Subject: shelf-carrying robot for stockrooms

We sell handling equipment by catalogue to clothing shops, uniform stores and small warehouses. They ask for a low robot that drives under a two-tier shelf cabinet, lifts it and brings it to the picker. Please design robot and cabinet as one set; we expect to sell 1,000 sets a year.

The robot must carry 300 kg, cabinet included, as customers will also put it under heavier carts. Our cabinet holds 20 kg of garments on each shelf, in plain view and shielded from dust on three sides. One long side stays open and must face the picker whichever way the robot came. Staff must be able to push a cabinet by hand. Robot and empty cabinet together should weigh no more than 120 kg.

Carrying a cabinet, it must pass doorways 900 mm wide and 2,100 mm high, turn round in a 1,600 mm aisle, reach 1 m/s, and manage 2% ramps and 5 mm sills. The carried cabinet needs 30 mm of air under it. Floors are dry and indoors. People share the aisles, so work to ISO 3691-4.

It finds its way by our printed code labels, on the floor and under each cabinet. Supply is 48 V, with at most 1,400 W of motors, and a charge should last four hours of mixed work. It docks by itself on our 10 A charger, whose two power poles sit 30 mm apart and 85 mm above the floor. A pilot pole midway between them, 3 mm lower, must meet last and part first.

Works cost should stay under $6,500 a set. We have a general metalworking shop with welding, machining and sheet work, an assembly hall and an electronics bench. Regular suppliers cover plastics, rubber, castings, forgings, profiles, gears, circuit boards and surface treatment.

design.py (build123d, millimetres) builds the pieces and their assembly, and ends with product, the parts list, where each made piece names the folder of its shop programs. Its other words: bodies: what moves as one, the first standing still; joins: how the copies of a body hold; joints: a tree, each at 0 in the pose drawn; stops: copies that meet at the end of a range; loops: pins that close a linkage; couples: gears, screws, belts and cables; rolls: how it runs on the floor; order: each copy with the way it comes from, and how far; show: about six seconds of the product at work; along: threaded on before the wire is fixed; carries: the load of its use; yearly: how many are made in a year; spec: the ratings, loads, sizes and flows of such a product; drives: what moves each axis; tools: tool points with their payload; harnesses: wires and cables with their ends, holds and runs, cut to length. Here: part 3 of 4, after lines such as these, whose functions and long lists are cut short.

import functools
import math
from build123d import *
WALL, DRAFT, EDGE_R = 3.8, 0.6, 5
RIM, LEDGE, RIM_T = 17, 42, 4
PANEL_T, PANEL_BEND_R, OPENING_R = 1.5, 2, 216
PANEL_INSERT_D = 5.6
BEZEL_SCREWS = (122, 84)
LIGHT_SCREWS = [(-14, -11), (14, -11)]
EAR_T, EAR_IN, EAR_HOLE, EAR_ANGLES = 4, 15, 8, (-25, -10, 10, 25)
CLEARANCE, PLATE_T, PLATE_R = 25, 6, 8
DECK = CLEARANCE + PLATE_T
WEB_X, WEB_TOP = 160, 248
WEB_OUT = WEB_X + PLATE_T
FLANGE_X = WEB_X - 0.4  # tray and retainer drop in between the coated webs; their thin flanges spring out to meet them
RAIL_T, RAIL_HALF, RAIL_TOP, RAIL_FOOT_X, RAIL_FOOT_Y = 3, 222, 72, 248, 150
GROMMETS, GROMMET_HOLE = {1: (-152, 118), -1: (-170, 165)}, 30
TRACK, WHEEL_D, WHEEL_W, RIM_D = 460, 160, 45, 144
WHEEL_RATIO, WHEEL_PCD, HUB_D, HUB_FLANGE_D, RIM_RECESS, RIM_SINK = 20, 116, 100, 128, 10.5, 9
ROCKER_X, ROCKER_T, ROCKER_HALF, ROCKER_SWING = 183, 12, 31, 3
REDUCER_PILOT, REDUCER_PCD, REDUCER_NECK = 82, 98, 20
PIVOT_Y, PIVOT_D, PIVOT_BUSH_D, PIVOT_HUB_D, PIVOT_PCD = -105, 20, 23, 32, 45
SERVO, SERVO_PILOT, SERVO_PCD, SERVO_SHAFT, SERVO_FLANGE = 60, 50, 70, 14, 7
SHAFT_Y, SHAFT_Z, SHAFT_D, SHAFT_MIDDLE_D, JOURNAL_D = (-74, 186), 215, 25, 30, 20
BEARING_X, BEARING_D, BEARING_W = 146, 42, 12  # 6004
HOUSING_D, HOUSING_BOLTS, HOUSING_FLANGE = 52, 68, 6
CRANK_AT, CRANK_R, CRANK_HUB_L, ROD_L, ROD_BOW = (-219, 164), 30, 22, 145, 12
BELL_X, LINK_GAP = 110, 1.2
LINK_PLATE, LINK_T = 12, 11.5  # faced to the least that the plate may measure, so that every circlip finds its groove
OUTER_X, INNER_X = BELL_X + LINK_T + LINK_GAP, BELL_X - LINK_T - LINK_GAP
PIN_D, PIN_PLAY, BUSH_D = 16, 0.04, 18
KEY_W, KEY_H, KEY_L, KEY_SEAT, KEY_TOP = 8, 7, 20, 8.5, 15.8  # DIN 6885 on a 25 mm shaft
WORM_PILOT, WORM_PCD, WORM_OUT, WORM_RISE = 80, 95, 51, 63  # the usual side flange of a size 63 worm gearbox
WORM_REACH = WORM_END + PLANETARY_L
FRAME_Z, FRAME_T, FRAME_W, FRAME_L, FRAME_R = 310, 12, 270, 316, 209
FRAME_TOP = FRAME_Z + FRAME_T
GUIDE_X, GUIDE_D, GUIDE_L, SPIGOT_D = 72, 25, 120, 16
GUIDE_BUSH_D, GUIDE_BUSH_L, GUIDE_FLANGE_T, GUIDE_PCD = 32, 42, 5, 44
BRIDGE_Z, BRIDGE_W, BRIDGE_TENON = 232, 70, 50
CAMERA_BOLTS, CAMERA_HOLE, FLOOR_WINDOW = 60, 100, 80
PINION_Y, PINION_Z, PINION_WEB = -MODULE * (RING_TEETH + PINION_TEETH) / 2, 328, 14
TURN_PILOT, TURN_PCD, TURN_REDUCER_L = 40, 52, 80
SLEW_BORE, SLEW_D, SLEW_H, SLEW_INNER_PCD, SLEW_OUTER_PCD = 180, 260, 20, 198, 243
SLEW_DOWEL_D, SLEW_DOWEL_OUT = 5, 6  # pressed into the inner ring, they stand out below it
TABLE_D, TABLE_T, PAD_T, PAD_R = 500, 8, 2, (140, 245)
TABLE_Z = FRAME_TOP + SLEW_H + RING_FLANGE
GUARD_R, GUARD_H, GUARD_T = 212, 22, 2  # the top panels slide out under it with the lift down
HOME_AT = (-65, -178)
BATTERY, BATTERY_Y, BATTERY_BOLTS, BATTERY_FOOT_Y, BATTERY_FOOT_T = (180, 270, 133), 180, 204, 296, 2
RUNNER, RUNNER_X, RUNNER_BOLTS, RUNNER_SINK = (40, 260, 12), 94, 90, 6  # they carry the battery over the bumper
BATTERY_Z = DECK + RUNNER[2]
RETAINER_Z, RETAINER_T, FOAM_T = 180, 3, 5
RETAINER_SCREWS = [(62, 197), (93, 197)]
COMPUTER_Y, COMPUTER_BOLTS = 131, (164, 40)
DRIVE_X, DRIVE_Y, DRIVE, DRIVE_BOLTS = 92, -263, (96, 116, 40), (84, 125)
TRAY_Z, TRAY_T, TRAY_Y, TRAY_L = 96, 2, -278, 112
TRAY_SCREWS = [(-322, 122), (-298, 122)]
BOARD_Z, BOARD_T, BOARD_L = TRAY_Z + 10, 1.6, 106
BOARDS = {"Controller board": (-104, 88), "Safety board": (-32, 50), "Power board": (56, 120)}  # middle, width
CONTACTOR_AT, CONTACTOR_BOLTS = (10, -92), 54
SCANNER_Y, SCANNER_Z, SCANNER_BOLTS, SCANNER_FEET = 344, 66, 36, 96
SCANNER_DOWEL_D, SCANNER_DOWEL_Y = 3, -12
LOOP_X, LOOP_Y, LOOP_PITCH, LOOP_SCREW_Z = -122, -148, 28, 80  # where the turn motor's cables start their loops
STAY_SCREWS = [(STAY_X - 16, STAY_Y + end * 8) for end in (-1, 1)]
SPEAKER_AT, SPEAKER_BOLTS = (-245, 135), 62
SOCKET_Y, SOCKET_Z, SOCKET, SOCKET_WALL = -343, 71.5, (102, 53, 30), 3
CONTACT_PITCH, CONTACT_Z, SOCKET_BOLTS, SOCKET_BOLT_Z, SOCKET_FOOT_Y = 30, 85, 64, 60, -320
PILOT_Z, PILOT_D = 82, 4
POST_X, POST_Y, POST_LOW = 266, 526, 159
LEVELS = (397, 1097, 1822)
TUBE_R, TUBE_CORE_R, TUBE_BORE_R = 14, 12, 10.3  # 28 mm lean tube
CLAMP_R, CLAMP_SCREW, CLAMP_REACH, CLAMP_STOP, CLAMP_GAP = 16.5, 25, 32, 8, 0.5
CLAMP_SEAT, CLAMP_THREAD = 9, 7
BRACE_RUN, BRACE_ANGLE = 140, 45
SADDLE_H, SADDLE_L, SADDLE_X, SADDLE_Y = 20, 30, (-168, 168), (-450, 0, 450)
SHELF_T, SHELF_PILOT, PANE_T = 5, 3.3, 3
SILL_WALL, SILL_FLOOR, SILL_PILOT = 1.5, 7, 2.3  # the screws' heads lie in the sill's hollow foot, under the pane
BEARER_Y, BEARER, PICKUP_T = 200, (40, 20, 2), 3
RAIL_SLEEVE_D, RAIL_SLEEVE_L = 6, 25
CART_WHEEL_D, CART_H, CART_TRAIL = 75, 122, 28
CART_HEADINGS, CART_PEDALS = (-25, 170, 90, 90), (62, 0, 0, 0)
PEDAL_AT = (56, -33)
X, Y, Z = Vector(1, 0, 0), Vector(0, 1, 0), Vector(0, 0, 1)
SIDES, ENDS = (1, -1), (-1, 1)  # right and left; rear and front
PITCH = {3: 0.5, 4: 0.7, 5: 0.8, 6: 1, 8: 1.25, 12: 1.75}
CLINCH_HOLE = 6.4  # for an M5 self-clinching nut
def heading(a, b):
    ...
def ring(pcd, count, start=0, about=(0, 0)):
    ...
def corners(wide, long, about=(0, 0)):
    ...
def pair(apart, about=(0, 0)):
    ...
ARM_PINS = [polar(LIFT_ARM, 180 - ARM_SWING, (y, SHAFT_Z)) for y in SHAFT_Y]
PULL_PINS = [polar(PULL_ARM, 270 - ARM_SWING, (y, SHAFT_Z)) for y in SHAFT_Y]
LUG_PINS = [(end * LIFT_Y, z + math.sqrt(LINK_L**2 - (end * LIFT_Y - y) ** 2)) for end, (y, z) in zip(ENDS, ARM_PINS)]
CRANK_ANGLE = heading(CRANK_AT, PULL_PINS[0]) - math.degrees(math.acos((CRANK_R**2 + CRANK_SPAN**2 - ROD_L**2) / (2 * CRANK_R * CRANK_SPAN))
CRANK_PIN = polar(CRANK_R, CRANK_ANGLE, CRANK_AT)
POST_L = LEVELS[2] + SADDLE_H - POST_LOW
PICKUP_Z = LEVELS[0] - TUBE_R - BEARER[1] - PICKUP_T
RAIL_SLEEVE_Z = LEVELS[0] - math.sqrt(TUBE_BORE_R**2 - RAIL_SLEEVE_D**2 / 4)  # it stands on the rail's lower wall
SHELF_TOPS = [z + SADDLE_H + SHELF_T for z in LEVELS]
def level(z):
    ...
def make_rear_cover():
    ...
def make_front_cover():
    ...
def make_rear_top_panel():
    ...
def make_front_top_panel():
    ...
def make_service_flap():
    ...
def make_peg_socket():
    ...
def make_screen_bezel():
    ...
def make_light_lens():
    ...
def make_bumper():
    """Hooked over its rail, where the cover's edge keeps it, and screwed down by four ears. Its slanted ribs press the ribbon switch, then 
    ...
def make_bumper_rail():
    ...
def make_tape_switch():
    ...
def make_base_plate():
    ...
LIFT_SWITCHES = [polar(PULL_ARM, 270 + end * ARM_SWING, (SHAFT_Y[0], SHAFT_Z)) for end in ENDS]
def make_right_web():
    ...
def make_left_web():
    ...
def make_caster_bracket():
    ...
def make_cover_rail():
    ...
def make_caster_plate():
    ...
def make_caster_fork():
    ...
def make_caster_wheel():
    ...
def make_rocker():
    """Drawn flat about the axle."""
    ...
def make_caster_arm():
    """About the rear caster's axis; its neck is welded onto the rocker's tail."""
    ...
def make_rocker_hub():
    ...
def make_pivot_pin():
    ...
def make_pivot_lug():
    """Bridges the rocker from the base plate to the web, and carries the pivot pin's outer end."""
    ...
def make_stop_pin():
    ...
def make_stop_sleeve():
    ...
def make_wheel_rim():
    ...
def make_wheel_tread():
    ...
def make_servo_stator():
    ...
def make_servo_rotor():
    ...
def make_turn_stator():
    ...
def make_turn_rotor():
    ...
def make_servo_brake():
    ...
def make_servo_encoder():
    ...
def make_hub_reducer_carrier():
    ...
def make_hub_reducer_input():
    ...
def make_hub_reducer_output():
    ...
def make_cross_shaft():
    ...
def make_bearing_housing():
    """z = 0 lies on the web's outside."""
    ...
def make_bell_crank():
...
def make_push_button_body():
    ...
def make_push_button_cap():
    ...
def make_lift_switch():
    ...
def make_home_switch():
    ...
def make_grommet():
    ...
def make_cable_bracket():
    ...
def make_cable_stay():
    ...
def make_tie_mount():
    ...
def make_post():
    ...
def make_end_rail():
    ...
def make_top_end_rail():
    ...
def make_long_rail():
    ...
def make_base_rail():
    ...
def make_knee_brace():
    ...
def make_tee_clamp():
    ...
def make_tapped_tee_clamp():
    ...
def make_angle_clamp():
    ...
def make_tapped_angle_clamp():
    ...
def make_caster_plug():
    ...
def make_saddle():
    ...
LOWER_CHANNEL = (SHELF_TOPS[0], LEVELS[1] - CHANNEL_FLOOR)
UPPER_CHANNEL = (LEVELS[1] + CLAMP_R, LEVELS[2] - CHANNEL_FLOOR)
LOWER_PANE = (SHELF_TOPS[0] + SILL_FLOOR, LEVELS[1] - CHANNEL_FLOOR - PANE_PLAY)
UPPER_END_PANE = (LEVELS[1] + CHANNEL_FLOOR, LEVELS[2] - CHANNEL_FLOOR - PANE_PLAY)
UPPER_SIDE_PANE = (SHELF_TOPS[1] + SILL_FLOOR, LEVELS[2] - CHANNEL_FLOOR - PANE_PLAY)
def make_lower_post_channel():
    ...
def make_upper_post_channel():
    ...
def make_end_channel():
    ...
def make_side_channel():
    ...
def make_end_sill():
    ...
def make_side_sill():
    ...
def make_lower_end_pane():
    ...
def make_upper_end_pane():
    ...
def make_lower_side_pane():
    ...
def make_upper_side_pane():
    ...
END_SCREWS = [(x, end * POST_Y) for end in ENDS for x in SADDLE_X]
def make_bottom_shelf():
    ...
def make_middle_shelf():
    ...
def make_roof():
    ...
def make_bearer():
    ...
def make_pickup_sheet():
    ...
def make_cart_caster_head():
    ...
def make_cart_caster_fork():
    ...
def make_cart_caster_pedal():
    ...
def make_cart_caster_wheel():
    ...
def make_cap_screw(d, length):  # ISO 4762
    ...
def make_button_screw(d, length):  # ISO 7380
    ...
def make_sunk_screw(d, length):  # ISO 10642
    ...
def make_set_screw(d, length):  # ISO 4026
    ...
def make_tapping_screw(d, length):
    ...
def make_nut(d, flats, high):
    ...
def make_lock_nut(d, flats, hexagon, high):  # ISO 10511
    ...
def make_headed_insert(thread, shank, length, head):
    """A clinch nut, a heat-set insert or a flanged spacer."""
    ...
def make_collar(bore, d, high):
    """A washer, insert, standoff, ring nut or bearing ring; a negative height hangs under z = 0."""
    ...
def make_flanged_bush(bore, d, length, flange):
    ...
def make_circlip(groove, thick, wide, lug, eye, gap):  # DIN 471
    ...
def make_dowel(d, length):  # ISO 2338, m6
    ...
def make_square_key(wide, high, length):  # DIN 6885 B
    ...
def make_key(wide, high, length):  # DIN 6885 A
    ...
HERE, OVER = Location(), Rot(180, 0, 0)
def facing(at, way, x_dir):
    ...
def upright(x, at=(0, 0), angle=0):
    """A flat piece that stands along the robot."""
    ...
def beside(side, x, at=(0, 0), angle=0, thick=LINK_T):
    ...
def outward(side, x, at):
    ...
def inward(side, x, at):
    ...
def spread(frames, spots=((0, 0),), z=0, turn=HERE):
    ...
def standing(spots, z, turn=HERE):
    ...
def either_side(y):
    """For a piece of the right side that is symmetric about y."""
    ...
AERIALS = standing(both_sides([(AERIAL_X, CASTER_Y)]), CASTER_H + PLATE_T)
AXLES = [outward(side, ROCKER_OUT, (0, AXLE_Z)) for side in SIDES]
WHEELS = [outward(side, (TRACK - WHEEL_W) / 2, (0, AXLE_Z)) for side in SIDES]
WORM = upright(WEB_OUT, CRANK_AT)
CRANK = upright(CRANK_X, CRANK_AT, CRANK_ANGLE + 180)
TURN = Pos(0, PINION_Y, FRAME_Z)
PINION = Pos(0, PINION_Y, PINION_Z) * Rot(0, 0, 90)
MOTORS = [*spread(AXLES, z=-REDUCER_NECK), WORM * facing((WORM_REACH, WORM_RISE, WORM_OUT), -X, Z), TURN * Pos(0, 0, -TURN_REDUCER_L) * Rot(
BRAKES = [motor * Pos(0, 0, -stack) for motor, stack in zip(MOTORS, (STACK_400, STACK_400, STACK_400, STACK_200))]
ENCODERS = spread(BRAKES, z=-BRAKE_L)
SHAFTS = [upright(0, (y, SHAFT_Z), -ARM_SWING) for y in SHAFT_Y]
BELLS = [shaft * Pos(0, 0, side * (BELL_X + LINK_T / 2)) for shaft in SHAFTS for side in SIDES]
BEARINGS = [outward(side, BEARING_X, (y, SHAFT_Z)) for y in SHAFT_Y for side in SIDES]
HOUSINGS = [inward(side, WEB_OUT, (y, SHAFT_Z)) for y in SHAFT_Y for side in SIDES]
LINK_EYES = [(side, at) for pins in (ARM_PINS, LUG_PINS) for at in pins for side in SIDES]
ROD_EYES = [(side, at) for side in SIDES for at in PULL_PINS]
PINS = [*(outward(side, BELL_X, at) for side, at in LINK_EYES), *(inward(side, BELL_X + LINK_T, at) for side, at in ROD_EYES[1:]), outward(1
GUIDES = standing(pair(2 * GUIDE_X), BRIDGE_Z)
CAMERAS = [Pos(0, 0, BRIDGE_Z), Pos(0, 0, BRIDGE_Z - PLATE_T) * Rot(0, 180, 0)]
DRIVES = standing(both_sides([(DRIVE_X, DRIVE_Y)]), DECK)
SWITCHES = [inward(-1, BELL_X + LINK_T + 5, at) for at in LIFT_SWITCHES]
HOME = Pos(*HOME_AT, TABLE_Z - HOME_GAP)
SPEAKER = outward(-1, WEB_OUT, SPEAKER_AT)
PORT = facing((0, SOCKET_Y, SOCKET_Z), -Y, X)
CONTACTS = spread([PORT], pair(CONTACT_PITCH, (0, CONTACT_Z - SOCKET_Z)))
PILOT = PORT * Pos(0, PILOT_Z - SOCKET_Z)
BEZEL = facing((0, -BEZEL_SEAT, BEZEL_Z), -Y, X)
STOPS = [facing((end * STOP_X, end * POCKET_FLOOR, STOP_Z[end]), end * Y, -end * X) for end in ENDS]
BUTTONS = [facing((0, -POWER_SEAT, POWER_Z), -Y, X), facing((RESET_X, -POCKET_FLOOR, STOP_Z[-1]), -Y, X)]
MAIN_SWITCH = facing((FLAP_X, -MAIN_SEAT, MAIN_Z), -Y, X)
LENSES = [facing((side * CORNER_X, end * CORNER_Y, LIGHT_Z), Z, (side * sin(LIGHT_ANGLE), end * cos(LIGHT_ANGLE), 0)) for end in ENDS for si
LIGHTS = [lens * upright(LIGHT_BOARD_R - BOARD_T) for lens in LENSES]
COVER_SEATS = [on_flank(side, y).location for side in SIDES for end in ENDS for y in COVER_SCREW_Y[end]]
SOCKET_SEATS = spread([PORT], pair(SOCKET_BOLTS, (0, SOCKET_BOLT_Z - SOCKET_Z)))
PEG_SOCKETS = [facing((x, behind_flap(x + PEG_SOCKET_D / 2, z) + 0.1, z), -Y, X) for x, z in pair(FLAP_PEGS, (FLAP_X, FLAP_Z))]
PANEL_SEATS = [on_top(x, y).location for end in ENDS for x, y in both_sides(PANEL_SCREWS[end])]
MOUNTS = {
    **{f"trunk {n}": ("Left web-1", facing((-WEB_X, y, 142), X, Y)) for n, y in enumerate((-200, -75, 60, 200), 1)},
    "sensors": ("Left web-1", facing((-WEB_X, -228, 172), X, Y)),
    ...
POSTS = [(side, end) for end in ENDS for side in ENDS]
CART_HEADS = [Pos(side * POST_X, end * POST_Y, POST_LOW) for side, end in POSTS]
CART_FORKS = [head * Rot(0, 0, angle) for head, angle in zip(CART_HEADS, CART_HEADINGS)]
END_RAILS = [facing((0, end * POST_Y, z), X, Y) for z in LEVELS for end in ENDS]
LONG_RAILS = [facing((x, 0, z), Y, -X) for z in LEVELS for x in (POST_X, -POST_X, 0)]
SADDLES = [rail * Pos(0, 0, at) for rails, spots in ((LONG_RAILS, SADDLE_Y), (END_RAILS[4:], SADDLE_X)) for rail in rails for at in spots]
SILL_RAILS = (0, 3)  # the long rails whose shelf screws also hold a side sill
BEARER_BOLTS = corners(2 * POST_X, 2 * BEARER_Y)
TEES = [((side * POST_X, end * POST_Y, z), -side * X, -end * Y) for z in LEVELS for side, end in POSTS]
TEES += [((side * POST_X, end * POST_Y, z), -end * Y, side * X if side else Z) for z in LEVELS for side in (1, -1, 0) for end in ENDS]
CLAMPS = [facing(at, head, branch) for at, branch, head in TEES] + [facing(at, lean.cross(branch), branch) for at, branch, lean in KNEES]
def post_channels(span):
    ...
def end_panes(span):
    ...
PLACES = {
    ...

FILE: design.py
    "Carrier screw": spread(AXLES, ring(REDUCER_PCD, 6), -ROCKER_T, OVER),
    "Wheel rim": WHEELS,
    "Wheel tread": WHEELS,
    "Wheel screw": spread(WHEELS, ring(WHEEL_PCD, 8, 22.5), WHEEL_W - RIM_SINK),
    # Motors: right wheel, left wheel, lift, turntable
    "Servo stator": MOTORS[:3],
    "Servo rotor": MOTORS[:3],
    "Servo brake": BRAKES[:3],
    "Servo encoder": ENCODERS[:3],
    "Turn stator": MOTORS[3:],
    "Turn rotor": MOTORS[3:],
    "Turn brake": BRAKES[3:],
    "Turn encoder": ENCODERS[3:],
    "Motor screw": spread(MOTORS, ring(SERVO_PCD, 4, 45), -SERVO_FLANGE, OVER),
    # Lift
    "Worm reducer housing": [WORM],
    "Worm reducer input": MOTORS[2:3],
    "Worm reducer output": [WORM * Rot(0, 0, CRANK_ANGLE + 180)],
    "Worm screw": spread([WORM], ring(WORM_PCD, 4, 45), -PLATE_T, OVER),
    "Crank": [CRANK],
    "Connecting rod": [upright(OUTER_X, CRANK_PIN, heading(CRANK_PIN, PULL_PINS[0]))],
    "Cross shaft": SHAFTS,
    "Bell crank": spread(BELLS, z=-LINK_T / 2),
    "Shaft key": [at * facing((KEY_SEAT, 0, 0), X, Z) for at in BELLS],
    "Crank key": [CRANK * facing((KEY_SEAT, 0, CRANK_HUB_L / 2), X, Z)],
    "Key screw": [CRANK * facing((KEY_SEAT + KEY_H + 6, 0, CRANK_HUB_L / 2), X, Z)],
    "Set screw": [at * facing((0, SHAFT_D / 2 + 10, 0), Y, X) for at in (*BELLS, CRANK * Pos(0, 0, CRANK_HUB_L / 2))],
    "Bearing inner ring": BEARINGS,
    "Bearing outer ring": BEARINGS,
    "Bearing housing": HOUSINGS,
    "Housing screw": spread(HOUSINGS, pair(HOUSING_BOLTS), -HOUSING_FLANGE, OVER),
    "Tie rod": [beside(side, INNER_X, PULL_PINS[0]) for side in SIDES],
    "Lift link": [beside(side, OUTER_X, low, heading(low, high)) for low, high in zip(ARM_PINS, LUG_PINS) for side in SIDES],
    "Link bush": [*(inward(side, OUTER_X, at) for side, at in LINK_EYES), *(outward(side, INNER_X + LINK_T, at) for side, at in ROD_EYES), inward(1, OUTER_X, PULL_PINS[0]), outward(1, OUTER_X + LINK_T, CRANK_PIN)],
    "Link pin": PINS,
    "Long link pin": [outward(1, INNER_X - 0.2, PULL_PINS[0])],
    "Link circlip": [*spread(PINS, z=2 * LINK_T + LINK_GAP + 0.25), outward(1, OUTER_X + LINK_T + 0.25, PULL_PINS[0])],
    "Lift frame": [Pos(0, 0, FRAME_Z)],
    "Frame lug": [beside(side, BELL_X, at) for at in LUG_PINS for side in SIDES],
    "Gear cover": [Pos(0, 0, FRAME_TOP)],
    "Frame screw": standing(FRAME_LUG_SCREWS, FRAME_TOP + GUARD_T),
    "Guide post": standing(pair(2 * GUIDE_X), FRAME_Z),
    "Guide washer": standing(pair(2 * GUIDE_X), FRAME_TOP),
    "Guide screw": standing(pair(2 * GUIDE_X), FRAME_TOP + 4),
    "Bridge": [Pos(0, 0, BRIDGE_Z - PLATE_T)],
    "Guide bush": GUIDES,
    "Bush screw": spread(GUIDES, ring(GUIDE_PCD, 4, 45), GUIDE_FLANGE_T),
    # Turntable
    "Turn reducer head": [TURN],
    "Turn reducer housing": [TURN],
    "Turn reducer input": MOTORS[3:],
    "Turn reducer output": [TURN * Rot(0, 0, 90)],
    "Reducer screw": spread([TURN], ring(TURN_PCD, 4, 45), FRAME_T - 5.5),
    "Pinion": [PINION],
    "Pinion key": [PINION * facing((4, 0, PINION_WEB / 2), X, Z)],
    "Pinion washer": spread([PINION], z=PINION_WEB),
    "Pinion screw": spread([PINION], z=PINION_WEB + 1.5),
    "Slewing inner ring": [Pos(0, 0, FRAME_TOP)],
    "Slewing outer ring": [Pos(0, 0, FRAME_TOP)],
    "Slewing dowel": standing(ring(SLEW_INNER_PCD, 2, 90), FRAME_TOP - SLEW_DOWEL_OUT),
    "Slewing screw": standing(ring(SLEW_INNER_PCD, 8, 22.5), FRAME_TOP + SLEW_H - 3),
    "Gear ring": [Pos(0, 0, TABLE_Z)],
    "Load plate": [Pos(0, 0, TABLE_Z)],
    "Gear guard": [Pos(0, 0, TABLE_Z)],
    "Plate screw": standing(ring(SLEW_OUTER_PCD, 8, 22.5), TABLE_Z + TABLE_T),
    "Home target": standing([HOME_AT], TABLE_Z + TABLE_T, OVER),
    "Plate pad": [Pos(0, 0, TABLE_Z + TABLE_T) * Rot(0, 0, 60 * k) for k in range(6)],
    # Electrics
    "Battery": [Pos(0, BATTERY_Y, BATTERY_Z)],
    "Battery screw": standing(pair(BATTERY_BOLTS, (0, BATTERY_FOOT_Y)), BATTERY_Z + BATTERY_FOOT_T),
    "Battery runner": spread(either_side(BATTERY_Y), [(RUNNER_X, BATTERY_Y)], DECK),
    "Runner screw": standing(corners(BATTERY_BOLTS, RUNNER_BOLTS, (0, BATTERY_Y)), BATTERY_Z - RUNNER_SINK),
    "Battery retainer": [HERE],
    "Battery pad": [Pos(0, 77, RETAINER_Z - FOAM_T)],
    "Retainer screw": [inward(side, FLANGE_X - RETAINER_T, at) for side in SIDES for at in RETAINER_SCREWS],
    "Navigation computer": [Pos(0, COMPUTER_Y, RETAINER_Z + RETAINER_T)],
    "Radio aerial": AERIALS,
    "Computer screw": standing(corners(*COMPUTER_BOLTS, (0, COMPUTER_Y)), RETAINER_Z + RETAINER_T + 2.5),
    "Servo drive": DRIVES,
    "Drive screw": spread(DRIVES, corners(*DRIVE_BOLTS), 4),
    "Contactor": standing([CONTACTOR_AT], DECK),
    "Contactor screw": standing(pair(CONTACTOR_BOLTS, CONTACTOR_AT), DECK + 4),
    "Terminal nut": standing(pair(20, CONTACTOR_AT), DECK + 54),
    "Board tray": [HERE],
    "Tray screw": [inward(side, FLANGE_X - TRAY_T, at) for side in SIDES for at in TRAY_SCREWS],
    "Standoff": standing(STANDOFFS, TRAY_Z),
    "Controller board": [Pos(BOARDS["Controller board"][0], TRAY_Y, BOARD_Z)],
    "Safety board": [Pos(BOARDS["Safety board"][0], TRAY_Y, BOARD_Z)],
    "Power board": [Pos(BOARDS["Power board"][0], TRAY_Y, BOARD_Z)],
    "Board screw": standing(STANDOFFS, BOARD_Z + BOARD_T),
    "Code camera": CAMERAS,
    "Camera window": CAMERAS,
    "Camera screw": standing(pair(CAMERA_BOLTS), BRIDGE_Z + 3),
    "Camera nut": standing(pair(CAMERA_BOLTS), BRIDGE_Z - PLATE_T - 3, OVER),
    "Laser scanner": [Pos(0, SCANNER_Y, SCANNER_Z)],
    "Scanner bracket": [Pos(0, SCANNER_Y, DECK)],
    "Scanner screw": standing(pair(SCANNER_BOLTS, (0, SCANNER_Y)), SCANNER_Z - TRAY_T, OVER),
    "Scanner dowel": standing(pair(SCANNER_FEET, (0, SCANNER_Y + SCANNER_DOWEL_Y)), CLEARANCE),
    "Foot screw": standing(pair(SCANNER_FEET, (0, SCANNER_Y)) + STAY_SCREWS, DECK + TRAY_T) + standing(pair(SOCKET_BOLTS, (0, SOCKET_FOOT_Y)), DECK + RAIL_T),
    "Socket bracket": [HERE],
    "Socket nut": spread(SOCKET_SEATS, z=-RAIL_T, turn=OVER),
    "Charging socket": [PORT],
    "Charging contact": spread(CONTACTS, z=SOCKET_WALL),
    "Contact nut": spread(CONTACTS, turn=OVER) + spread(CONTACTS, z=-4.2, turn=OVER),
    "Pilot contact": spread([PILOT], z=SOCKET_WALL),
    "Pilot nut": spread([PILOT], turn=OVER) + spread([PILOT], z=-3.2, turn=OVER),
    "Socket screw": spread(SOCKET_SEATS, z=SOCKET_WALL),
    "Lift switch": SWITCHES,
    "Lift switch nut": [at for spot in LIFT_SWITCHES for at in (inward(-1, WEB_X, spot), outward(-1, WEB_OUT, spot))],
    "Home switch": [HOME],
    "Home switch nut": standing([HOME_AT], FRAME_Z - 4) + standing([HOME_AT], FRAME_TOP),
    "Speaker": [SPEAKER],
    "Speaker screw": spread([SPEAKER], pair(SPEAKER_BOLTS), 4),
    "Grommet": [outward(side, WEB_X, GROMMETS[side]) for side in SIDES],
    "Cable bracket": [HERE],
    "Cable bracket screw": [inward(-1, WEB_X - TRAY_T, at) for at in pair(LOOP_PITCH, (LOOP_Y, LOOP_SCREW_Z))],
    "Cable stay": [HERE],
    "Tie mount": [frame for host, frame in MOUNTS.values()],
    # Covers
    "Rear cover": [HERE],
    "Front cover": [HERE],
    "Cover screw": COVER_SEATS,
    "Rear top panel": [HERE],
    "Front top panel": [HERE],
    "Panel screw": PANEL_SEATS,
    "Panel insert": spread(PANEL_SEATS, z=-RIM_T, turn=OVER),
    "Service flap": [HERE],
    "Peg socket": PEG_SOCKETS,
    "Screen bezel": [BEZEL],
    "Bezel insert": spread([BEZEL], corners(*BEZEL_SCREWS), turn=OVER),
    "Screen module": [BEZEL],
    "Screen glass": [BEZEL],
    "Screen screw": spread([BEZEL], corners(*BEZEL_SCREWS), -WALL - 2, OVER),
    "Stop button body": STOPS,
    "Stop button head": STOPS,
    "Stop button nut": spread(STOPS, z=-WALL),
    "Stop button contacts": STOPS,
    "Push button body": BUTTONS,
    "Push button cap": BUTTONS,
    "Push button nut": spread(BUTTONS, z=-WALL - 3),
    "Main switch body": [MAIN_SWITCH],
    "Main switch cap": [MAIN_SWITCH],
    "Main switch nut": spread([MAIN_SWITCH], z=-WALL - 3),
    "Light lens": LENSES,
    "Light board": LIGHTS,
    "Light screw": spread(LIGHTS, LIGHT_SCREWS, turn=OVER),
    # Cabinet
    "Post": spread(CART_HEADS, z=POST_L / 2),
    "End rail": END_RAILS[:4],
    "Top end rail": END_RAILS[4:],
    "Base rail": LONG_RAILS[:2],
    "Long rail": LONG_RAILS[2:],
    "Knee brace": [facing((side * (POST_X - CLAMP_SCREW - BRACE_RUN / 2), end * POST_Y, LEVELS[0] - CLAMP_SCREW - BRACE_RUN / 2), Z - side * X, Y) for side, end in POSTS],
    "Tee clamp": CLAMPS[: len(TEES)],
    "Tapped tee clamp": spread(CLAMPS[: len(TEES)], turn=OVER),
    "Angle clamp": CLAMPS[len(TEES) :],
    "Tapped angle clamp": spread(CLAMPS[len(TEES) :], turn=OVER),
    "Clamp screw": spread(CLAMPS, [(CLAMP_SCREW, 0)], CLAMP_SEAT),
    "Saddle": SADDLES,
    "Shelf screw": [at * facing((0, SADDLE_H + SHELF_T + SILL_WALL * (k // len(SADDLE_Y) in SILL_RAILS), 0), Y, Z) for k, at in enumerate(SADDLES)],
    "Bottom shelf": [Pos(0, 0, SHELF_TOPS[0] - SHELF_T)],
    "Middle shelf": [Pos(0, 0, SHELF_TOPS[1] - SHELF_T)],
    "Roof": [Pos(0, 0, SHELF_TOPS[2] - SHELF_T)],
    "Lower post channel": post_channels(LOWER_CHANNEL),
    "Upper post channel": post_channels(UPPER_CHANNEL),
    "End channel": spread(END_RAILS[2:], turn=Rot(0, 0, -90)) + spread(END_RAILS[2:4], turn=Rot(0, 0, 90)),
    "Side channel": spread(LONG_RAILS[3::3], turn=Rot(0, 0, -90)),
    "End sill": [facing((0, end * POST_Y, SHELF_TOPS[0]), X, Z) for end in ENDS],
    "Side sill": [facing((POST_X, 0, z), Y, Z) for z in SHELF_TOPS[:2]],
    "Sill screw": standing(END_SCREWS, SHELF_TOPS[0] + SILL_WALL),
    "Lower end pane": end_panes(LOWER_PANE),
    "Upper end pane": end_panes(UPPER_END_PANE),
    "Lower side pane": [upright(POST_X, (0, sum(LOWER_PANE) / 2))],
    "Upper side pane": [upright(POST_X, (0, sum(UPPER_SIDE_PANE) / 2))],
    "Bearer": [Pos(0, end * BEARER_Y, LEVELS[0] - TUBE_R - BEARER[1] / 2) for end in ENDS],
    "Pickup sheet": [Pos(0, 0, PICKUP_Z)],
    "Rail sleeve": standing(BEARER_BOLTS, RAIL_SLEEVE_Z),
    "Bearer sleeve": standing(BEARER_BOLTS, PICKUP_Z + PICKUP_T + BEARER[2]),
    "Bearer screw": standing(BEARER_BOLTS, RAIL_SLEEVE_Z + RAIL_SLEEVE_L),
    "Bearer nut": standing(BEARER_BOLTS, PICKUP_Z, OVER),
    "Caster plug": CART_HEADS,
    "Cart caster head": CART_HEADS,
    "Cart caster fork": CART_FORKS,
    "Cart caster pedal": [at * Pos(PEDAL_AT[0], 0, PEDAL_AT[1]) * Rot(0, angle, 0) for at, angle in zip(CART_FORKS, CART_PEDALS)],
    "Cart caster wheel": spread(CART_FORKS, [(CART_TRAIL, 0)], CART_WHEEL_D / 2 - CART_H, Rot(90, 0, 0)),
}


def copies(piece, places):
    return [at * piece for at in places]


if __name__ == "__main__":
    assembly = Compound(children=[
        *copies(make_base_plate(), PLACES["Base plate"]),  # Base plate
        *copies(make_right_web(), PLACES["Right web"]),  # Right web
        *copies(make_left_web(), PLACES["Left web"]),  # Left web
        *copies(make_caster_bracket(), PLACES["Caster bracket"]),  # Caster bracket
        *copies(make_cable_bar(), PLACES["Cable bar"]),  # Cable bar
        *copies(make_caster_plate(), PLACES["Caster plate"]),  # Caster plate
        *copies(make_caster_fork(), PLACES["Caster fork"]),  # Caster fork
        *copies(make_caster_wheel(), PLACES["Caster wheel"]),  # Caster wheel

        *copies(make_cap_screw(6, 10), PLACES["Caster screw"]),  # Caster screw
        *copies(make_cover_rail(), PLACES["Cover rail"]),  # Cover rail
        *copies(make_headed_insert(5, CLINCH_HOLE, 0.9, 8.7), PLACES["Rail nut"]),  # Rail nut
        *copies(make_cap_screw(6, 10), PLACES["Rail screw"]),  # Rail screw
        *copies(make_bumper_rail(), PLACES["Bumper rail"]),  # Bumper rail
        *copies(make_tape_switch(), PLACES["Tape switch"]),  # Tape switch
        *copies(make_bumper(), PLACES["Bumper"]),  # Bumper
        *copies(make_headed_insert(5.3, EAR_HOLE, EAR_T, 14), PLACES["Bumper sleeve"]),  # Bumper sleeve
        *copies(make_button_screw(5, 12), PLACES["Bumper screw"]),  # Bumper screw
        *copies(make_rocker(), PLACES["Rocker"]),  # Rocker
        *copies(make_caster_arm(), PLACES["Caster arm"]),  # Caster arm
        *copies(make_rocker_hub(), PLACES["Rocker hub"]),  # Rocker hub
        *copies(make_cap_screw(6, 20), PLACES["Hub screw"]),  # Hub screw
        *copies(make_flanged_bush(PIVOT_D, PIVOT_BUSH_D, 16.5, 30), PLACES["Pivot bush"]),  # Pivot bush
        *copies(make_pivot_pin(), PLACES["Pivot pin"]),  # Pivot pin
        *copies(make_collar(8.4, 23, 4), PLACES["Pivot washer"]),  # Pivot washer
        *copies(make_cap_screw(8, 20), PLACES["Pivot screw"]),  # Pivot screw
        *copies(make_pivot_lug(), PLACES["Pivot lug"]),  # Pivot lug
        *copies(make_cap_screw(6, 12), PLACES["Lug screw"]),  # Lug screw
        *copies(make_stop_pin(), PLACES["Stop pin"]),  # Stop pin
        *copies(make_stop_sleeve(), PLACES["Stop sleeve"]),  # Stop sleeve
        *copies(make_collar(8.4, 23, 4), PLACES["Stop washer"]),  # Stop washer
        *copies(make_cap_screw(8, 20), PLACES["Stop screw"]),  # Stop screw
        *copies(make_hub_reducer_carrier(), PLACES["Hub reducer carrier"]),  # Hub reducer carrier
        *copies(make_hub_reducer_input(), PLACES["Hub reducer input"]),  # Hub reducer input
        *copies(make_hub_reducer_output(), PLACES["Hub reducer output"]),  # Hub reducer output
        *copies(make_cap_screw(6, 20), PLACES["Carrier screw"]),  # Carrier screw
        *copies(make_wheel_rim(), PLACES["Wheel rim"]),  # Wheel rim
        *copies(make_wheel_tread(), PLACES["Wheel tread"]),  # Wheel tread
        *copies(make_cap_screw(6, 35), PLACES["Wheel screw"]),  # Wheel screw
        *copies(make_servo_stator(), PLACES["Servo stator"]),  # Servo stator
        *copies(make_servo_rotor(), PLACES["Servo rotor"]),  # Servo rotor
        *copies(make_servo_brake(), PLACES["Servo brake"]),  # Servo brake
        *copies(make_servo_encoder(), PLACES["Servo encoder"]),  # Servo encoder
        *copies(make_turn_stator(), PLACES["Turn stator"]),  # Turn stator
        *copies(make_turn_rotor(), PLACES["Turn rotor"]),  # Turn rotor
        *copies(make_servo_brake(), PLACES["Turn brake"]),  # Turn brake
        *copies(make_servo_encoder(), PLACES["Turn encoder"]),  # Turn encoder
        *copies(make_cap_screw(5, 16), PLACES["Motor screw"]),  # Motor screw
        *copies(make_worm_reducer_housing(), PLACES["Worm reducer housing"]),  # Worm reducer housing
        *copies(make_worm_reducer_input(), PLACES["Worm reducer input"]),  # Worm reducer input
        *copies(make_worm_reducer_output(), PLACES["Worm reducer output"]),  # Worm reducer output
        *copies(make_button_screw(8, 16), PLACES["Worm screw"]),  # Worm screw
        *copies(make_crank(), PLACES["Crank"]),  # Crank
        *copies(make_connecting_rod(), PLACES["Connecting rod"]),  # Connecting rod
        *copies(make_cross_shaft(), PLACES["Cross shaft"]),  # Cross shaft
        *copies(make_bell_crank(), PLACES["Bell crank"]),  # Bell crank
        *copies(make_key(KEY_W, KEY_H, KEY_L), PLACES["Shaft key"]),  # Shaft key
        *copies(make_square_key(KEY_W, KEY_H, CRANK_HUB_L), PLACES["Crank key"]),  # Crank key
        *copies(make_set_screw(5, 6), PLACES["Key screw"]),  # Key screw
        *copies(make_set_screw(6, 10), PLACES["Set screw"]),  # Set screw
        *copies(make_collar(JOURNAL_D, 27, BEARING_W), PLACES["Bearing inner ring"]),  # Bearing inner ring
        *copies(make_collar(27.2, BEARING_D, BEARING_W), PLACES["Bearing outer ring"]),  # Bearing outer ring
        *copies(make_bearing_housing(), PLACES["Bearing housing"]),  # Bearing housing
        *copies(make_button_screw(6, 12), PLACES["Housing screw"]),  # Housing screw
        *copies(make_tie_rod(), PLACES["Tie rod"]),  # Tie rod
        *copies(make_lift_link(), PLACES["Lift link"]),  # Lift link
        *copies(make_flanged_bush(PIN_D, BUSH_D, 12, 24), PLACES["Link bush"]),  # Link bush
        *copies(make_link_pin(), PLACES["Link pin"]),  # Link pin
        *copies(make_long_link_pin(), PLACES["Long link pin"]),  # Long link pin
        *copies(make_circlip(15.2, 1, 2.2, 3.7, 1.7, 3.3), PLACES["Link circlip"]),  # Link circlip
        *copies(make_lift_frame(), PLACES["Lift frame"]),  # Lift frame
        *copies(make_frame_lug(), PLACES["Frame lug"]),  # Frame lug
        *copies(make_gear_cover(), PLACES["Gear cover"]),  # Gear cover
        *copies(make_cap_screw(6, 25), PLACES["Frame screw"]),  # Frame screw
        *copies(make_guide_post(), PLACES["Guide post"]),  # Guide post
        *copies(make_collar(8.4, 23, 4), PLACES["Guide washer"]),  # Guide washer
        *copies(make_cap_screw(8, 20), PLACES["Guide screw"]),  # Guide screw
        *copies(make_bridge(), PLACES["Bridge"]),  # Bridge
        *copies(make_guide_bush(), PLACES["Guide bush"]),  # Guide bush
        *copies(make_cap_screw(5, 12), PLACES["Bush screw"]),  # Bush screw
        *copies(make_turn_reducer_head(), PLACES["Turn reducer head"]),  # Turn reducer head
        *copies(make_turn_reducer_housing(), PLACES["Turn reducer housing"]),  # Turn reducer housing
        *copies(make_turn_reducer_input(), PLACES["Turn reducer input"]),  # Turn reducer input
        *copies(make_turn_reducer_output(), PLACES["Turn reducer output"]),  # Turn reducer output
        *copies(make_cap_screw(5, 16), PLACES["Reducer screw"]),  # Reducer screw
        *copies(make_pinion(), PLACES["Pinion"]),  # Pinion
        *copies(make_square_key(5, 5, PINION_WEB), PLACES["Pinion key"]),  # Pinion key
        *copies(make_collar(5.3, 20, 1.5), PLACES["Pinion washer"]),  # Pinion washer
        *copies(make_button_screw(5, 12), PLACES["Pinion screw"]),  # Pinion screw
        *copies(make_slewing_inner_ring(), PLACES["Slewing inner ring"]),  # Slewing inner ring
        *copies(make_slewing_outer_ring(), PLACES["Slewing outer ring"]),  # Slewing outer ring
        *copies(make_dowel(SLEW_DOWEL_D, 20), PLACES["Slewing dowel"]),  # Slewing dowel
        *copies(make_cap_screw(6, 30), PLACES["Slewing screw"]),  # Slewing screw
        *copies(make_gear_ring(), PLACES["Gear ring"]),  # Gear ring
        *copies(make_load_plate(), PLACES["Load plate"]),  # Load plate
        *copies(make_gear_guard(), PLACES["Gear guard"]),  # Gear guard
        *copies(make_sunk_screw(8, 30), PLACES["Plate screw"]),  # Plate screw
        *copies(make_home_target(), PLACES["Home target"]),  # Home target
        *copies(make_plate_pad(), PLACES["Plate pad"]),  # Plate pad
        *copies(make_battery(), PLACES["Battery"]),  # Battery
        *copies(make_cap_screw(6, 20), PLACES["Battery screw"]),  # Battery screw
        *copies(make_battery_runner(), PLACES["Battery runner"]),  # Battery runner
        *copies(make_cap_screw(6, 12), PLACES["Runner screw"]),  # Runner screw
        *copies(make_battery_retainer(), PLACES["Battery retainer"]),  # Battery retainer
        *copies(make_battery_pad(), PLACES["Battery pad"]),  # Battery pad
        *copies(make_button_screw(5, 8), PLACES["Retainer screw"]),  # Retainer screw
        *copies(make_navigation_computer(), PLACES["Navigation computer"]),  # Navigation computer
        *copies(make_radio_aerial(), PLACES["Radio aerial"]),  # Radio aerial
        *copies(make_cap_screw(3, 6), PLACES["Computer screw"]),  # Computer screw
        *copies(make_servo_drive(), PLACES["Servo drive"]),  # Servo drive
        *copies(make_cap_screw(4, 10), PLACES["Drive screw"]),  # Drive screw
        *copies(make_contactor(), PLACES["Contactor"]),  # Contactor
        *copies(make_cap_screw(5, 10), PLACES["Contactor screw"]),  # Contactor screw
        *copies(make_lock_nut(5, 8, 4.7, 6.2), PLACES["Terminal nut"]),  # Terminal nut
        *copies(make_board_tray(), PLACES["Board tray"]),  # Board tray
        *copies(make_button_screw(5, 8), PLACES["Tray screw"]),  # Tray screw
        *copies(make_collar(3, 4.2, 10), PLACES["Standoff"]),  # Standoff
        *copies(make_controller_board(), PLACES["Controller board"]),  # Controller board
        *copies(make_safety_board(), PLACES["Safety board"]),  # Safety board
        *copies(make_power_board(), PLACES["Power board"]),  # Power board
        *copies(make_cap_screw(3, 8), PLACES["Board screw"]),  # Board screw
        *copies(make_code_camera(), PLACES["Code camera"]),  # Code camera
        *copies(make_camera_window(), PLACES["Camera window"]),  # Camera window
        *copies(make_cap_screw(4, 20), PLACES["Camera screw"]),  # Camera screw
        *copies(make_lock_nut(4, 7, 3.2, 5), PLACES["Camera nut"]),  # Camera nut
        *copies(make_laser_scanner(), PLACES["Laser scanner"]),  # Laser scanner
        *copies(make_scanner_bracket(), PLACES["Scanner bracket"]),  # Scanner bracket
        *copies(make_cap_screw(3, 8), PLACES["Scanner screw"]),  # Scanner screw
        *copies(make_dowel(SCANNER_DOWEL_D, 10), PLACES["Scanner dowel"]),  # Scanner dowel
        *copies(make_button_screw(5, 8), PLACES["Foot screw"]),  # Foot screw
        *copies(make_socket_bracket(), PLACES["Socket bracket"]),  # Socket bracket
        *copies(make_headed_insert(5, CLINCH_HOLE, 0.9, 8.7), PLACES["Socket nut"]),  # Socket nut
        *copies(make_charging_socket(), PLACES["Charging socket"]),  # Charging socket
        *copies(make_charging_contact(), PLACES["Charging contact"]),  # Charging contact
        *copies(make_nut(6, 10, 3.2), PLACES["Contact nut"]),  # Contact nut
        *copies(make_pilot_contact(), PLACES["Pilot contact"]),  # Pilot contact
        *copies(make_nut(4, 7, 2.2), PLACES["Pilot nut"]),  # Pilot nut
        *copies(make_button_screw(5, 8), PLACES["Socket screw"]),  # Socket screw
        *copies(make_lift_switch(), PLACES["Lift switch"]),  # Lift switch
        *copies(make_nut(12, 17, 4), PLACES["Lift switch nut"]),  # Lift switch nut
        *copies(make_home_switch(), PLACES["Home switch"]),  # Home switch
        *copies(make_nut(18, 24, 4), PLACES["Home switch nut"]),  # Home switch nut
        *copies(make_speaker(), PLACES["Speaker"]),  # Speaker
        *copies(make_cap_screw(4, 10), PLACES["Speaker screw"]),  # Speaker screw
        *copies(make_grommet(), PLACES["Grommet"]),  # Grommet
        *copies(make_cable_bracket(), PLACES["Cable bracket"]),  # Cable bracket
        *copies(make_button_screw(5, 8), PLACES["Cable bracket screw"]),  # Cable bracket screw
        *copies(make_cable_stay(), PLACES["Cable stay"]),  # Cable stay
        *copies(make_tie_mount(), PLACES["Tie mount"]),  # Tie mount
        *copies(make_rear_cover(), PLACES["Rear cover"]),  # Rear cover
        *copies(make_front_cover(), PLACES["Front cover"]),  # Front cover
        *copies(make_button_screw(5, 10), PLACES["Cover screw"]),  # Cover screw
        *copies(make_rear_top_panel(), PLACES["Rear top panel"]),  # Rear top panel
        *copies(make_front_top_panel(), PLACES["Front top panel"]),  # Front top panel
        *copies(make_button_screw(4, 6), PLACES["Panel screw"]),  # Panel screw
        *copies(make_headed_insert(4, PANEL_INSERT_D, RIM_T - PANEL_T, 8), PLACES["Panel insert"]),  # Panel insert
        *copies(make_service_flap(), PLACES["Service flap"]),  # Service flap
        *copies(make_peg_socket(), PLACES["Peg socket"]),  # Peg socket
        *copies(make_screen_bezel(), PLACES["Screen bezel"]),  # Screen bezel
        *copies(make_collar(3, 4, -4), PLACES["Bezel insert"]),  # Bezel insert
        *copies(make_screen_module(), PLACES["Screen module"]),  # Screen module
        *copies(make_screen_glass(), PLACES["Screen glass"]),  # Screen glass
        *copies(make_cap_screw(3, 10), PLACES["Screen screw"]),  # Screen screw
        *copies(make_stop_button_body(), PLACES["Stop button body"]),  # Stop button body
        *copies(make_stop_button_head(), PLACES["Stop button head"]),  # Stop button head
        *copies(make_collar(22, 29, -6), PLACES["Stop button nut"]),  # Stop button nut
        *copies(make_stop_button_contacts(), PLACES["Stop button contacts"]),  # Stop button contacts
        *copies(make_push_button_body(), PLACES["Push button body"]),  # Push button body
        *copies(make_push_button_cap(), PLACES["Push button cap"]),  # Push button cap
        *copies(make_nut(16, 18, 3), PLACES["Push button nut"]),  # Push button nut
        *copies(make_push_button_body(), PLACES["Main switch body"]),  # Main switch body
        *copies(make_push_button_cap(), PLACES["Main switch cap"]),  # Main switch cap
        *copies(make_nut(16, 18, 3), PLACES["Main switch nut"]),  # Main switch nut
        *copies(make_light_lens(), PLACES["Light lens"]),  # Light lens
        *copies(make_light_board(), PLACES["Light board"]),  # Light board
        *copies(make_tapping_screw(2.2, 6.5), PLACES["Light screw"]),  # Light screw
        *copies(make_post(), PLACES["Post"]),  # Post
        *copies(make_end_rail(), PLACES["End rail"]),  # End rail
        *copies(make_top_end_rail(), PLACES["Top end rail"]),  # Top end rail
        *copies(make_base_rail(), PLACES["Base rail"]),  # Base rail
        *copies(make_long_rail(), PLACES["Long rail"]),  # Long rail
        *copies(make_knee_brace(), PLACES["Knee brace"]),  # Knee brace
        *copies(make_tee_clamp(), PLACES["Tee clamp"]),  # Tee clamp
        *copies(make_tapped_tee_clamp(), PLACES["Tapped tee clamp"]),  # Tapped tee clamp
        *copies(make_angle_clamp(), PLACES["Angle clamp"]),  # Angle clamp
        *copies(make_tapped_angle_clamp(), PLACES["Tapped angle clamp"]),  # Tapped angle clamp
        *copies(make_cap_screw(6, 25), PLACES["Clamp screw"]),  # Clamp screw
        *copies(make_saddle(), PLACES["Saddle"]),  # Saddle
        *copies(make_tapping_screw(4.2, 22), PLACES["Shelf screw"]),  # Shelf screw
        *copies(make_bottom_shelf(), PLACES["Bottom shelf"]),  # Bottom shelf
        *copies(make_middle_shelf(), PLACES["Middle shelf"]),  # Middle shelf
        *copies(make_roof(), PLACES["Roof"]),  # Roof
        *copies(make_lower_post_channel(), PLACES["Lower post channel"]),  # Lower post channel
        *copies(make_upper_post_channel(), PLACES["Upper post channel"]),  # Upper post channel
        *copies(make_end_channel(), PLACES["End channel"]),  # End channel
        *copies(make_side_channel(), PLACES["Side channel"]),  # Side channel
        *copies(make_end_sill(), PLACES["End sill"]),  # End sill
        *copies(make_side_sill(), PLACES["Side sill"]),  # Side sill
        *copies(make_tapping_screw(2.9, 9.5), PLACES["Sill screw"]),  # Sill screw
        *copies(make_lower_end_pane(), PLACES["Lower end pane"]),  # Lower end pane
        *copies(make_upper_end_pane(), PLACES["Upper end pane"]),  # Upper end pane
        *copies(make_lower_side_pane(), PLACES["Lower side pane"]),  # Lower side pane
        *copies(make_upper_side_pane(), PLACES["Upper side pane"]),  # Upper side pane
        *copies(make_bearer(), PLACES["Bearer"]),  # Bearer
        *copies(make_pickup_sheet(), PLACES["Pickup sheet"]),  # Pickup sheet
        *copies(make_collar(4.3, RAIL_SLEEVE_D, RAIL_SLEEVE_L), PLACES["Rail sleeve"]),  # Rail sleeve
        *copies(make_collar(4.3, 8, BEARER[1] - 2 * BEARER[2]), PLACES["Bearer sleeve"]),  # Bearer sleeve
        *copies(make_cap_screw(4, 60), PLACES["Bearer screw"]),  # Bearer screw
        *copies(make_lock_nut(4, 7, 3.2, 5), PLACES["Bearer nut"]),  # Bearer nut
        *copies(make_caster_plug(), PLACES["Caster plug"]),  # Caster plug
        *copies(make_cart_caster_head(), PLACES["Cart caster head"]),  # Cart caster head
        *copies(make_cart_caster_fork(), PLACES["Cart caster fork"]),  # Cart caster fork
        *copies(make_cart_caster_pedal(), PLACES["Cart caster pedal"]),  # Cart caster pedal
        *copies(make_cart_caster_wheel(), PLACES["Cart caster wheel"]),  # Cart caster wheel
    ])


# ---------------------------------------------------------------- pieces

STEEL, S355, C45, CASE_STEEL, GEAR_STEEL = "mild steel S235", "structural steel S355", "steel C45", "case-hardening steel 16MnCr5", "alloy steel 42CrMo4"
ALLOY, SHEET_ALLOY, PROFILE, DIE_CAST = "aluminium 6061-T6", "aluminium 5052-H32", "aluminium 6063-T6", "aluminium A380"
LINED = "mild steel strip with sintered bronze and PTFE lining"
ORANGE, BLACK, SILVER, CAST_GREY = "#ea6a08 plastic", "black paint", "anodised aluminium", "aluminium"
SERVO_400 = "servo motor 60 mm, 48 V 400 W, 1.27 N m (3.8 peak), 3000 rpm, with spring brake and 17-bit absolute encoder (RS-485)"
SERVO_200 = "servo motor 60 mm, 48 V 200 W, 0.64 N m (1.9 peak), 3000 rpm, with spring brake and 17-bit absolute encoder (RS-485)"
HUB_REDUCER = "planetary hub reducer 20:1 with two angular-contact bearings and lip seal"
WORM_REDUCER = "worm gearbox size 63, 15:1, flange case without feet, with 10:1 planetary input stage, reducer 150:1, shaft 25, 160 N m"
TURN_REDUCER = "planetary reducer 60 mm, 30:1"
SLEWING = "four-point slewing ball bearing 180 x 260 x 20, sealed, with grease nipple"
CASTER = "compact heavy-duty swivel castor, top plate 60 x 60, 65 x 30 crowned polyurethane on steel, 150 kg"
CART_CASTER = "swivel castor 75 x 27, stem M12 x 25, brake, 60 kg"
CAMERA = "code-reading camera, USB, 5 V 1.5 W, with LED ring and window"
SCREEN = "4.3 inch colour touch screen, UART, 5 V 1.2 W"
STOP = "emergency stop button 22 mm, 32 mm head, twist release, 2 NC"
BUTTON = "flush black anodised button switch for a 16 mm hole, momentary, 3 A"
LATCHING = "flush black anodised button switch for a 16 mm hole, latching, 3 A"


def made(folder, material, finish, **more):
    return {"folder": folder, "material": material, "finish": finish, **more}


def unit(name, grams, finish, material="steel", **more):
    return {"bought": name, "grams": grams, "finish": finish, "material": material, **more}


def tapped(d, plane, spots, depth, pitch=None):
    return [{"male": False, "d": d, "pitch": pitch or PITCH[d], "from": plane.from_local_coords((*at, 0)), "to": plane.from_local_coords((*at, -depth))} for at in spots]


def stud(d, pitch, start, end, at=(0, 0)):
    return {"male": True, "d": d, "pitch": pitch, "from": (*at, start), "to": (*at, end)}


def motor_threads(plane):
    return tapped(5, plane, ring(SERVO_PCD, 4, 45), 11)


PIECES = {
    # Chassis
    "Base plate": made("base_plate", STEEL, BLACK),
    "Right web": made("right_web", STEEL, BLACK),
    "Left web": made("left_web", STEEL, BLACK),
    "Caster bracket": made("caster_bracket", STEEL, BLACK),
    "Cable bar": made("cable_bar", STEEL, BLACK),
    "Caster plate": unit(CASTER, 170, "zinc steel"),
    "Caster fork": unit(CASTER, 190, "zinc steel"),
    "Caster wheel": unit(CASTER, 250, "dark red plastic", "TPU"),
    "Caster screw": {"bought": "ISO4762 M6x10"},
    "Cover rail": made("cover_rail", STEEL, "zinc steel"),
    "Rail nut": {"bought": "CLINCH M5"},
    "Rail screw": {"bought": "ISO4762 M6x10"},
    "Bumper rail": made("bumper_rail", STEEL, BLACK),
    "Tape switch": unit("self-adhesive ribbon switch 12 x 2, normally open, closes at 10 N, 8.2 kohm end resistor, with leads", 28, "black rubber", "rubber"),
    "Bumper": made("bumper", "rubber EPDM", "black rubber"),
    "Bumper sleeve": unit("flanged steel spacer 5.3 x 8 x 4, flange 14 x 2", 3, "zinc steel"),
    "Bumper screw": {"bought": "ISO7380 M5x12"},
    # Wheel units
    "Rocker": made("rocker", S355, "zinc steel"),
    "Caster arm": made("caster_arm", S355, "zinc steel"),
    "Rocker hub": made("rocker_hub", C45, "zinc steel"),
    "Hub screw": {"bought": "ISO4762 M6x20"},
    "Pivot bush": unit("flanged composite bush 20 x 23 x 16.5, flange 30", 16, "tin-plated steel", LINED),
    "Pivot pin": made("pivot_pin", "hardened shaft steel", "blackened steel"),
    "Pivot washer": unit("hardened heavy washer DIN 6340 M8", 11, "blackened steel"),
    "Pivot screw": {"bought": "ISO4762 M8x20"},
    "Pivot lug": made("pivot_lug", STEEL, "zinc steel"),
    "Lug screw": {"bought": "ISO4762 M6x12"},
    "Stop pin": made("stop_pin", C45, "zinc steel"),
    "Stop sleeve": made("stop_sleeve", "rubber NBR", "black rubber"),
    "Stop washer": unit("hardened heavy washer DIN 6340 M8", 11, "blackened steel"),
    "Stop screw": {"bought": "ISO4762 M8x20"},
    "Hub reducer carrier": unit(HUB_REDUCER, 1300, "blackened steel", threads=tapped(6, level(10), ring(REDUCER_PCD, 6), 10) + motor_threads(Plane((0, 0, -REDUCER_NECK), X, -Z))),
    "Hub reducer input": unit(HUB_REDUCER, 150, "steel"),
    "Hub reducer output": unit(HUB_REDUCER, 1350, "blackened steel", threads=tapped(6, level(23), ring(WHEEL_PCD, 8, 22.5), 12.5)),
    "Carrier screw": {"bought": "ISO4762 M6x20"},
    "Wheel rim": made("wheel_rim", ALLOY, "black anodised aluminium"),
    "Wheel tread": made("wheel_tread", "TPU", "#d9600f plastic"),
    "Wheel screw": {"bought": "ISO4762 M6x35"},
    # Motors: right wheel, left wheel, lift, turntable
    "Servo stator": unit(SERVO_400, 900, "black paint", "aluminium"),
    "Servo rotor": unit(SERVO_400, 380, "steel"),
    "Servo brake": unit(SERVO_400, 380, "black paint"),
    "Servo encoder": unit(SERVO_400, 90, "black plastic", "PA6"),
    "Turn stator": unit(SERVO_200, 620, "black paint", "aluminium"),
    "Turn rotor": unit(SERVO_200, 280, "steel"),
    "Turn brake": unit(SERVO_200, 380, "black paint"),
    "Turn encoder": unit(SERVO_200, 90, "black plastic", "PA6"),
    "Motor screw": {"bought": "ISO4762 M5x16"},
    # Lift
    "Worm reducer housing": unit(WORM_REDUCER, 4700, "dark grey paint", "aluminium", threads=tapped(8, level(12), ring(WORM_PCD, 4, 45), 12) + motor_threads(Plane((WORM_REACH, WORM_RISE, WORM_OUT), Z, X))),
    "Worm reducer input": unit(WORM_REDUCER, 480, "steel"),
    "Worm reducer output": unit(WORM_REDUCER, 1800, "steel"),
    "Worm screw": {"bought": "ISO7380 M8x16"},
    "Crank": made("crank", C45, "blackened steel"),
    "Connecting rod": made("connecting_rod", S355, "blackened steel"),
    "Cross shaft": made("cross_shaft", C45, "blackened steel"),
    "Bell crank": made("bell_crank", S355, "blackened steel"),
    "Shaft key": unit("parallel key DIN6885 A 8 x 7 x 20, steel C45", 8, "steel", C45),
    "Crank key": unit("parallel key DIN6885 B 8 x 7 x 22, steel C45", 10, "steel", C45),
    "Key screw": {"bought": "ISO4026 M5x6"},
    "Set screw": {"bought": "ISO4026 M6x10"},
    "Bearing inner ring": {"bought": "BEARING 6004"},
    "Bearing outer ring": {"bought": "BEARING 6004"},
    "Bearing housing": made("bearing_housing", ALLOY, "aluminium"),
    "Housing screw": {"bought": "ISO7380 M6x12"},
    "Tie rod": made("tie_rod", S355, "blackened steel"),
    "Lift link": made("lift_link", S355, "blackened steel"),
    "Link bush": unit("flanged composite bush 16 x 18 x 12, flange 24", 6.3, "tin-plated steel", LINED),
    "Link pin": made("link_pin", CASE_STEEL, "blackened steel"),
    "Long link pin": made("long_link_pin", CASE_STEEL, "blackened steel"),
    "Link circlip": unit("shaft circlip DIN 471 16 x 1, groove 15.2 x 1.1", 0.8, "blackened steel", "spring steel", flexible=True),
    "Lift frame": made("lift_frame", ALLOY, "black anodised aluminium"),
    "Frame lug": made("frame_lug", ALLOY, "black anodised aluminium"),
    "Gear cover": made("gear_cover", SHEET_ALLOY, "black anodised aluminium"),
    "Frame screw": {"bought": "ISO4762 M6x25"},
    "Guide post": made("guide_post", "hardened shaft steel", "blackened steel"),
    "Guide washer": unit("hardened heavy washer DIN 6340 M8", 11, "blackened steel"),
    "Guide screw": {"bought": "ISO4762 M8x20"},
    "Bridge": made("bridge", STEEL, BLACK),
    "Guide bush": made("guide_bush", "phosphor bronze", "bronze"),
    "Bush screw": {"bought": "ISO4762 M5x12"},
    # Turntable
    "Turn reducer head": unit(TURN_REDUCER, 300, "aluminium", "aluminium", threads=tapped(5, Plane.XY, ring(TURN_PCD, 4, 45), 12)),
    "Turn reducer housing": unit(TURN_REDUCER, 600, "black paint", threads=motor_threads(Plane((0, 0, -TURN_REDUCER_L), X, -Z))),
    "Turn reducer input": unit(TURN_REDUCER, 120, "steel"),
    "Turn reducer output": unit(TURN_REDUCER, 180, "steel", threads=tapped(5, level(PINION_Z - FRAME_Z + PINION_WEB - 0.5), [(0, 0)], 12.5)),
    "Reducer screw": {"bought": "ISO4762 M5x16"},
    "Pinion": made("pinion", GEAR_STEEL, "blackened steel"),
    "Pinion key": unit("parallel key DIN6885 B 5 x 5 x 14, steel C45", 2.7, "steel", C45),
    "Pinion washer": unit("large washer M5 x 20", 3, "zinc steel"),
    "Pinion screw": {"bought": "ISO7380 M5x12"},
    "Slewing inner ring": unit(SLEWING, 1500, "blackened steel"),
    "Slewing outer ring": unit(SLEWING, 1900, "blackened steel", threads=tapped(8, level(SLEW_H), ring(SLEW_OUTER_PCD, 8, 22.5), SLEW_H - 3)),
    "Slewing dowel": {"bought": "ISO2338 5x20"},
    "Slewing screw": {"bought": "ISO4762 M6x30"},
    "Gear ring": made("gear_ring", GEAR_STEEL, "blackened steel"),
    "Load plate": made("load_plate", SHEET_ALLOY, BLACK),
    "Gear guard": made("gear_guard", SHEET_ALLOY, BLACK),
    "Plate screw": {"bought": "ISO10642 M8x30"},
    "Home target": made("home_target", STEEL, "blackened steel"),
    "Plate pad": made("plate_pad", "rubber NBR", "black rubber"),
    # Electrics
    "Battery": unit("LiFePO4 battery pack 48 V 20 Ah, 15 cells, with BMS protection (20 A, 40 A for 10 s), fuse, thermistor, on-off input, CAN and sunk grip", 11000, "dark grey paint"),
    "Battery screw": {"bought": "ISO4762 M6x20"},
    "Battery runner": made("battery_runner", "acetal (POM)", "black plastic"),
    "Runner screw": {"bought": "ISO4762 M6x12"},
    "Battery retainer": made("battery_retainer", STEEL, "zinc steel"),
    "Battery pad": made("battery_pad", "foam", "black foam"),
    "Retainer screw": {"bought": "ISO7380 M5x8"},
    "Navigation computer": unit("fanless computer 24 V 10 W with Wi-Fi radio, CAN, Ethernet and USB", 380, "black anodised aluminium", "aluminium"),
    "Radio aerial": unit("dual-band Wi-Fi dipole aerial, M5 stud, with coax lead", 18, "black plastic", "ABS", threads=[stud(5, 0.8, 0, -PLATE_T)]),
    "Computer screw": {"bought": "ISO4762 M3x6"},
    "Servo drive": unit("two-axis servo drive 48 V, 2 x 12 A (36 A peak), CANopen, 24 V logic, two-channel STO, quick-stop input, brake outputs fed from a separate 24 V input", 480, "dark grey paint", "aluminium"),
    "Drive screw": {"bought": "ISO4762 M4x10"},
    "Contactor": unit("DC contactor 48 V 50 A with mirror contact, coil 24 V 3 W", 130, "black plastic", "PA6", threads=[stud(5, 0.8, 53, 61, at) for at in pair(20)]),
    "Contactor screw": {"bought": "ISO4762 M5x10"},
    "Terminal nut": {"bought": "ISO7040 M5"},
    "Board tray": made("board_tray", STEEL, "zinc steel"),
    "Tray screw": {"bought": "ISO7380 M5x8"},
    "Standoff": {"bought": "STANDOFF M3x10"},
    "Controller board": made("controller_board", "FR4", "green"),
    "Safety board": made("safety_board", "FR4", "green"),
    "Power board": made("power_board", "FR4", "green"),
    "Board screw": {"bought": "ISO4762 M3x8"},
    "Code camera": unit(CAMERA, 90, "black anodised aluminium", "aluminium"),
    "Camera window": unit(CAMERA, 7, "clear", "glass"),
    "Camera screw": {"bought": "ISO4762 M4x20"},
    "Camera nut": {"bought": "ISO10511 M4"},
    "Laser scanner": unit("2D safety laser scanner 24 V 3.6 W, Ethernet, two OSSD outputs and two field-select inputs", 130, "black plastic", "aluminium", threads=tapped(3, level(8), pair(SCANNER_BOLTS), 8)),
    "Scanner bracket": made("scanner_bracket", STEEL, "zinc steel"),
    "Scanner screw": {"bought": "ISO4762 M3x8"},
    "Scanner dowel": {"bought": "ISO2338 3x10"},
    "Foot screw": {"bought": "ISO7380 M5x8"},
    "Socket bracket": made("socket_bracket", STEEL, "zinc steel"),
    "Socket nut": {"bought": "CLINCH M5"},
    "Charging socket": made("charging_socket", "PA6-GF30 V0", "black plastic"),
    "Charging contact": made("charging_contact", "brass C360", "silver", threads=[stud(6, 1, -2, -16)]),
    "Contact nut": {"bought": "ISO4035 M6"},
    "Pilot contact": made("pilot_contact", "brass C360", "silver", threads=[stud(PILOT_D, 0.7, -2, -12)]),
    "Pilot nut": {"bought": "ISO4035 M4"},
    "Socket screw": {"bought": "ISO7380 M5x8", "finish": "blackened steel"},
    "Lift switch": unit("inductive proximity switch M12 x 1, 4 mm range, PNP, 24 V, with lead", 25, "nickel", "brass", threads=[stud(12, 1, -1, -47)]),
    "Lift switch nut": unit("sensor nut M12 x 1", 4, "nickel", "brass", threads=tapped(12, level(4), [(0, 0)], 4, 1)),
    "Home switch": unit("inductive proximity switch M18 x 1, 5 mm range, PNP, 24 V, with lead", 55, "nickel", "brass", threads=[stud(18, 1, -1, -54)]),
    "Home switch nut": unit("sensor nut M18 x 1", 8, "nickel", "brass", threads=tapped(18, level(4), [(0, 0)], 4, 1)),
    "Speaker": unit("boxed loudspeaker 50 mm, 32 ohm 1 W, with leads", 45, "black plastic", "ABS"),
    "Speaker screw": {"bought": "ISO4762 M4x10"},
    "Grommet": unit("open rubber grommet for a 30 mm hole in 6 mm plate", 4, "black rubber", "rubber"),
    "Cable bracket": made("cable_bracket", STEEL, "zinc steel"),
    "Cable bracket screw": {"bought": "ISO7380 M5x8"},
    "Cable stay": made("cable_stay", STEEL, "zinc steel"),
    "Tie mount": unit("self-adhesive mount 19 x 19 for ties to 4.8 mm", 0.8, "white plastic", "ABS"),
    # Covers
    "Rear cover": made("rear_cover", "PC-ABS", ORANGE),

    "Front cover": made("front_cover", "PC-ABS", ORANGE),
    "Cover screw": {"bought": "ISO7380 M5x10"},
    "Rear top panel": made("rear_top_panel", SHEET_ALLOY, BLACK),
    "Front top panel": made("front_top_panel", SHEET_ALLOY, BLACK),
    "Panel screw": {"bought": "ISO7380 M4x6", "finish": "blackened steel"},
    "Panel insert": unit("headed, knurled brass heat-set insert with M4 thread, set from behind", 0.9, "brass", "brass", threads=tapped(4, level(2), [(0, 0)], 4.5)),
    "Service flap": made("service_flap", "PC-ABS", ORANGE),
    "Peg socket": unit("rubber socket for a 3 mm grille peg, 7 x 6", 0.25, "black rubber", "rubber"),
    "Screen bezel": made("screen_bezel", "PC-ABS", ORANGE),
    "Bezel insert": {"bought": "INSERT M3x4"},
    "Screen module": unit(SCREEN, 95, "black plastic", "FR4"),
    "Screen glass": unit(SCREEN, 20, "#5b8fe0 plastic", "glass"),
    "Screen screw": {"bought": "ISO4762 M3x10"},
    "Stop button body": unit(STOP, 14, "black plastic", "PA6", threads=[stud(22, 1.5, -13, -0.5)]),
    "Stop button head": unit(STOP, 9, "#b3170f plastic", "PA6"),
    "Stop button nut": unit(STOP, 4, "grey plastic", "PA6", threads=tapped(22, Plane.XY, [(0, 0)], 6, 1.5)),
    "Stop button contacts": unit(STOP, 28, "grey plastic", "PA6"),
    "Push button body": unit(BUTTON, 13, "black anodised aluminium", "aluminium", threads=[stud(16, 1, 0, -15)]),
    "Push button cap": unit(BUTTON, 2, "#16162e plastic", "PA6"),
    "Push button nut": unit(BUTTON, 2.4, "nickel", "brass", threads=tapped(16, level(3), [(0, 0)], 3, 1)),
    "Main switch body": unit(LATCHING, 13, "black anodised aluminium", "aluminium", threads=[stud(16, 1, 0, -15)]),
    "Main switch cap": unit(LATCHING, 2, "#16162e plastic", "PA6"),
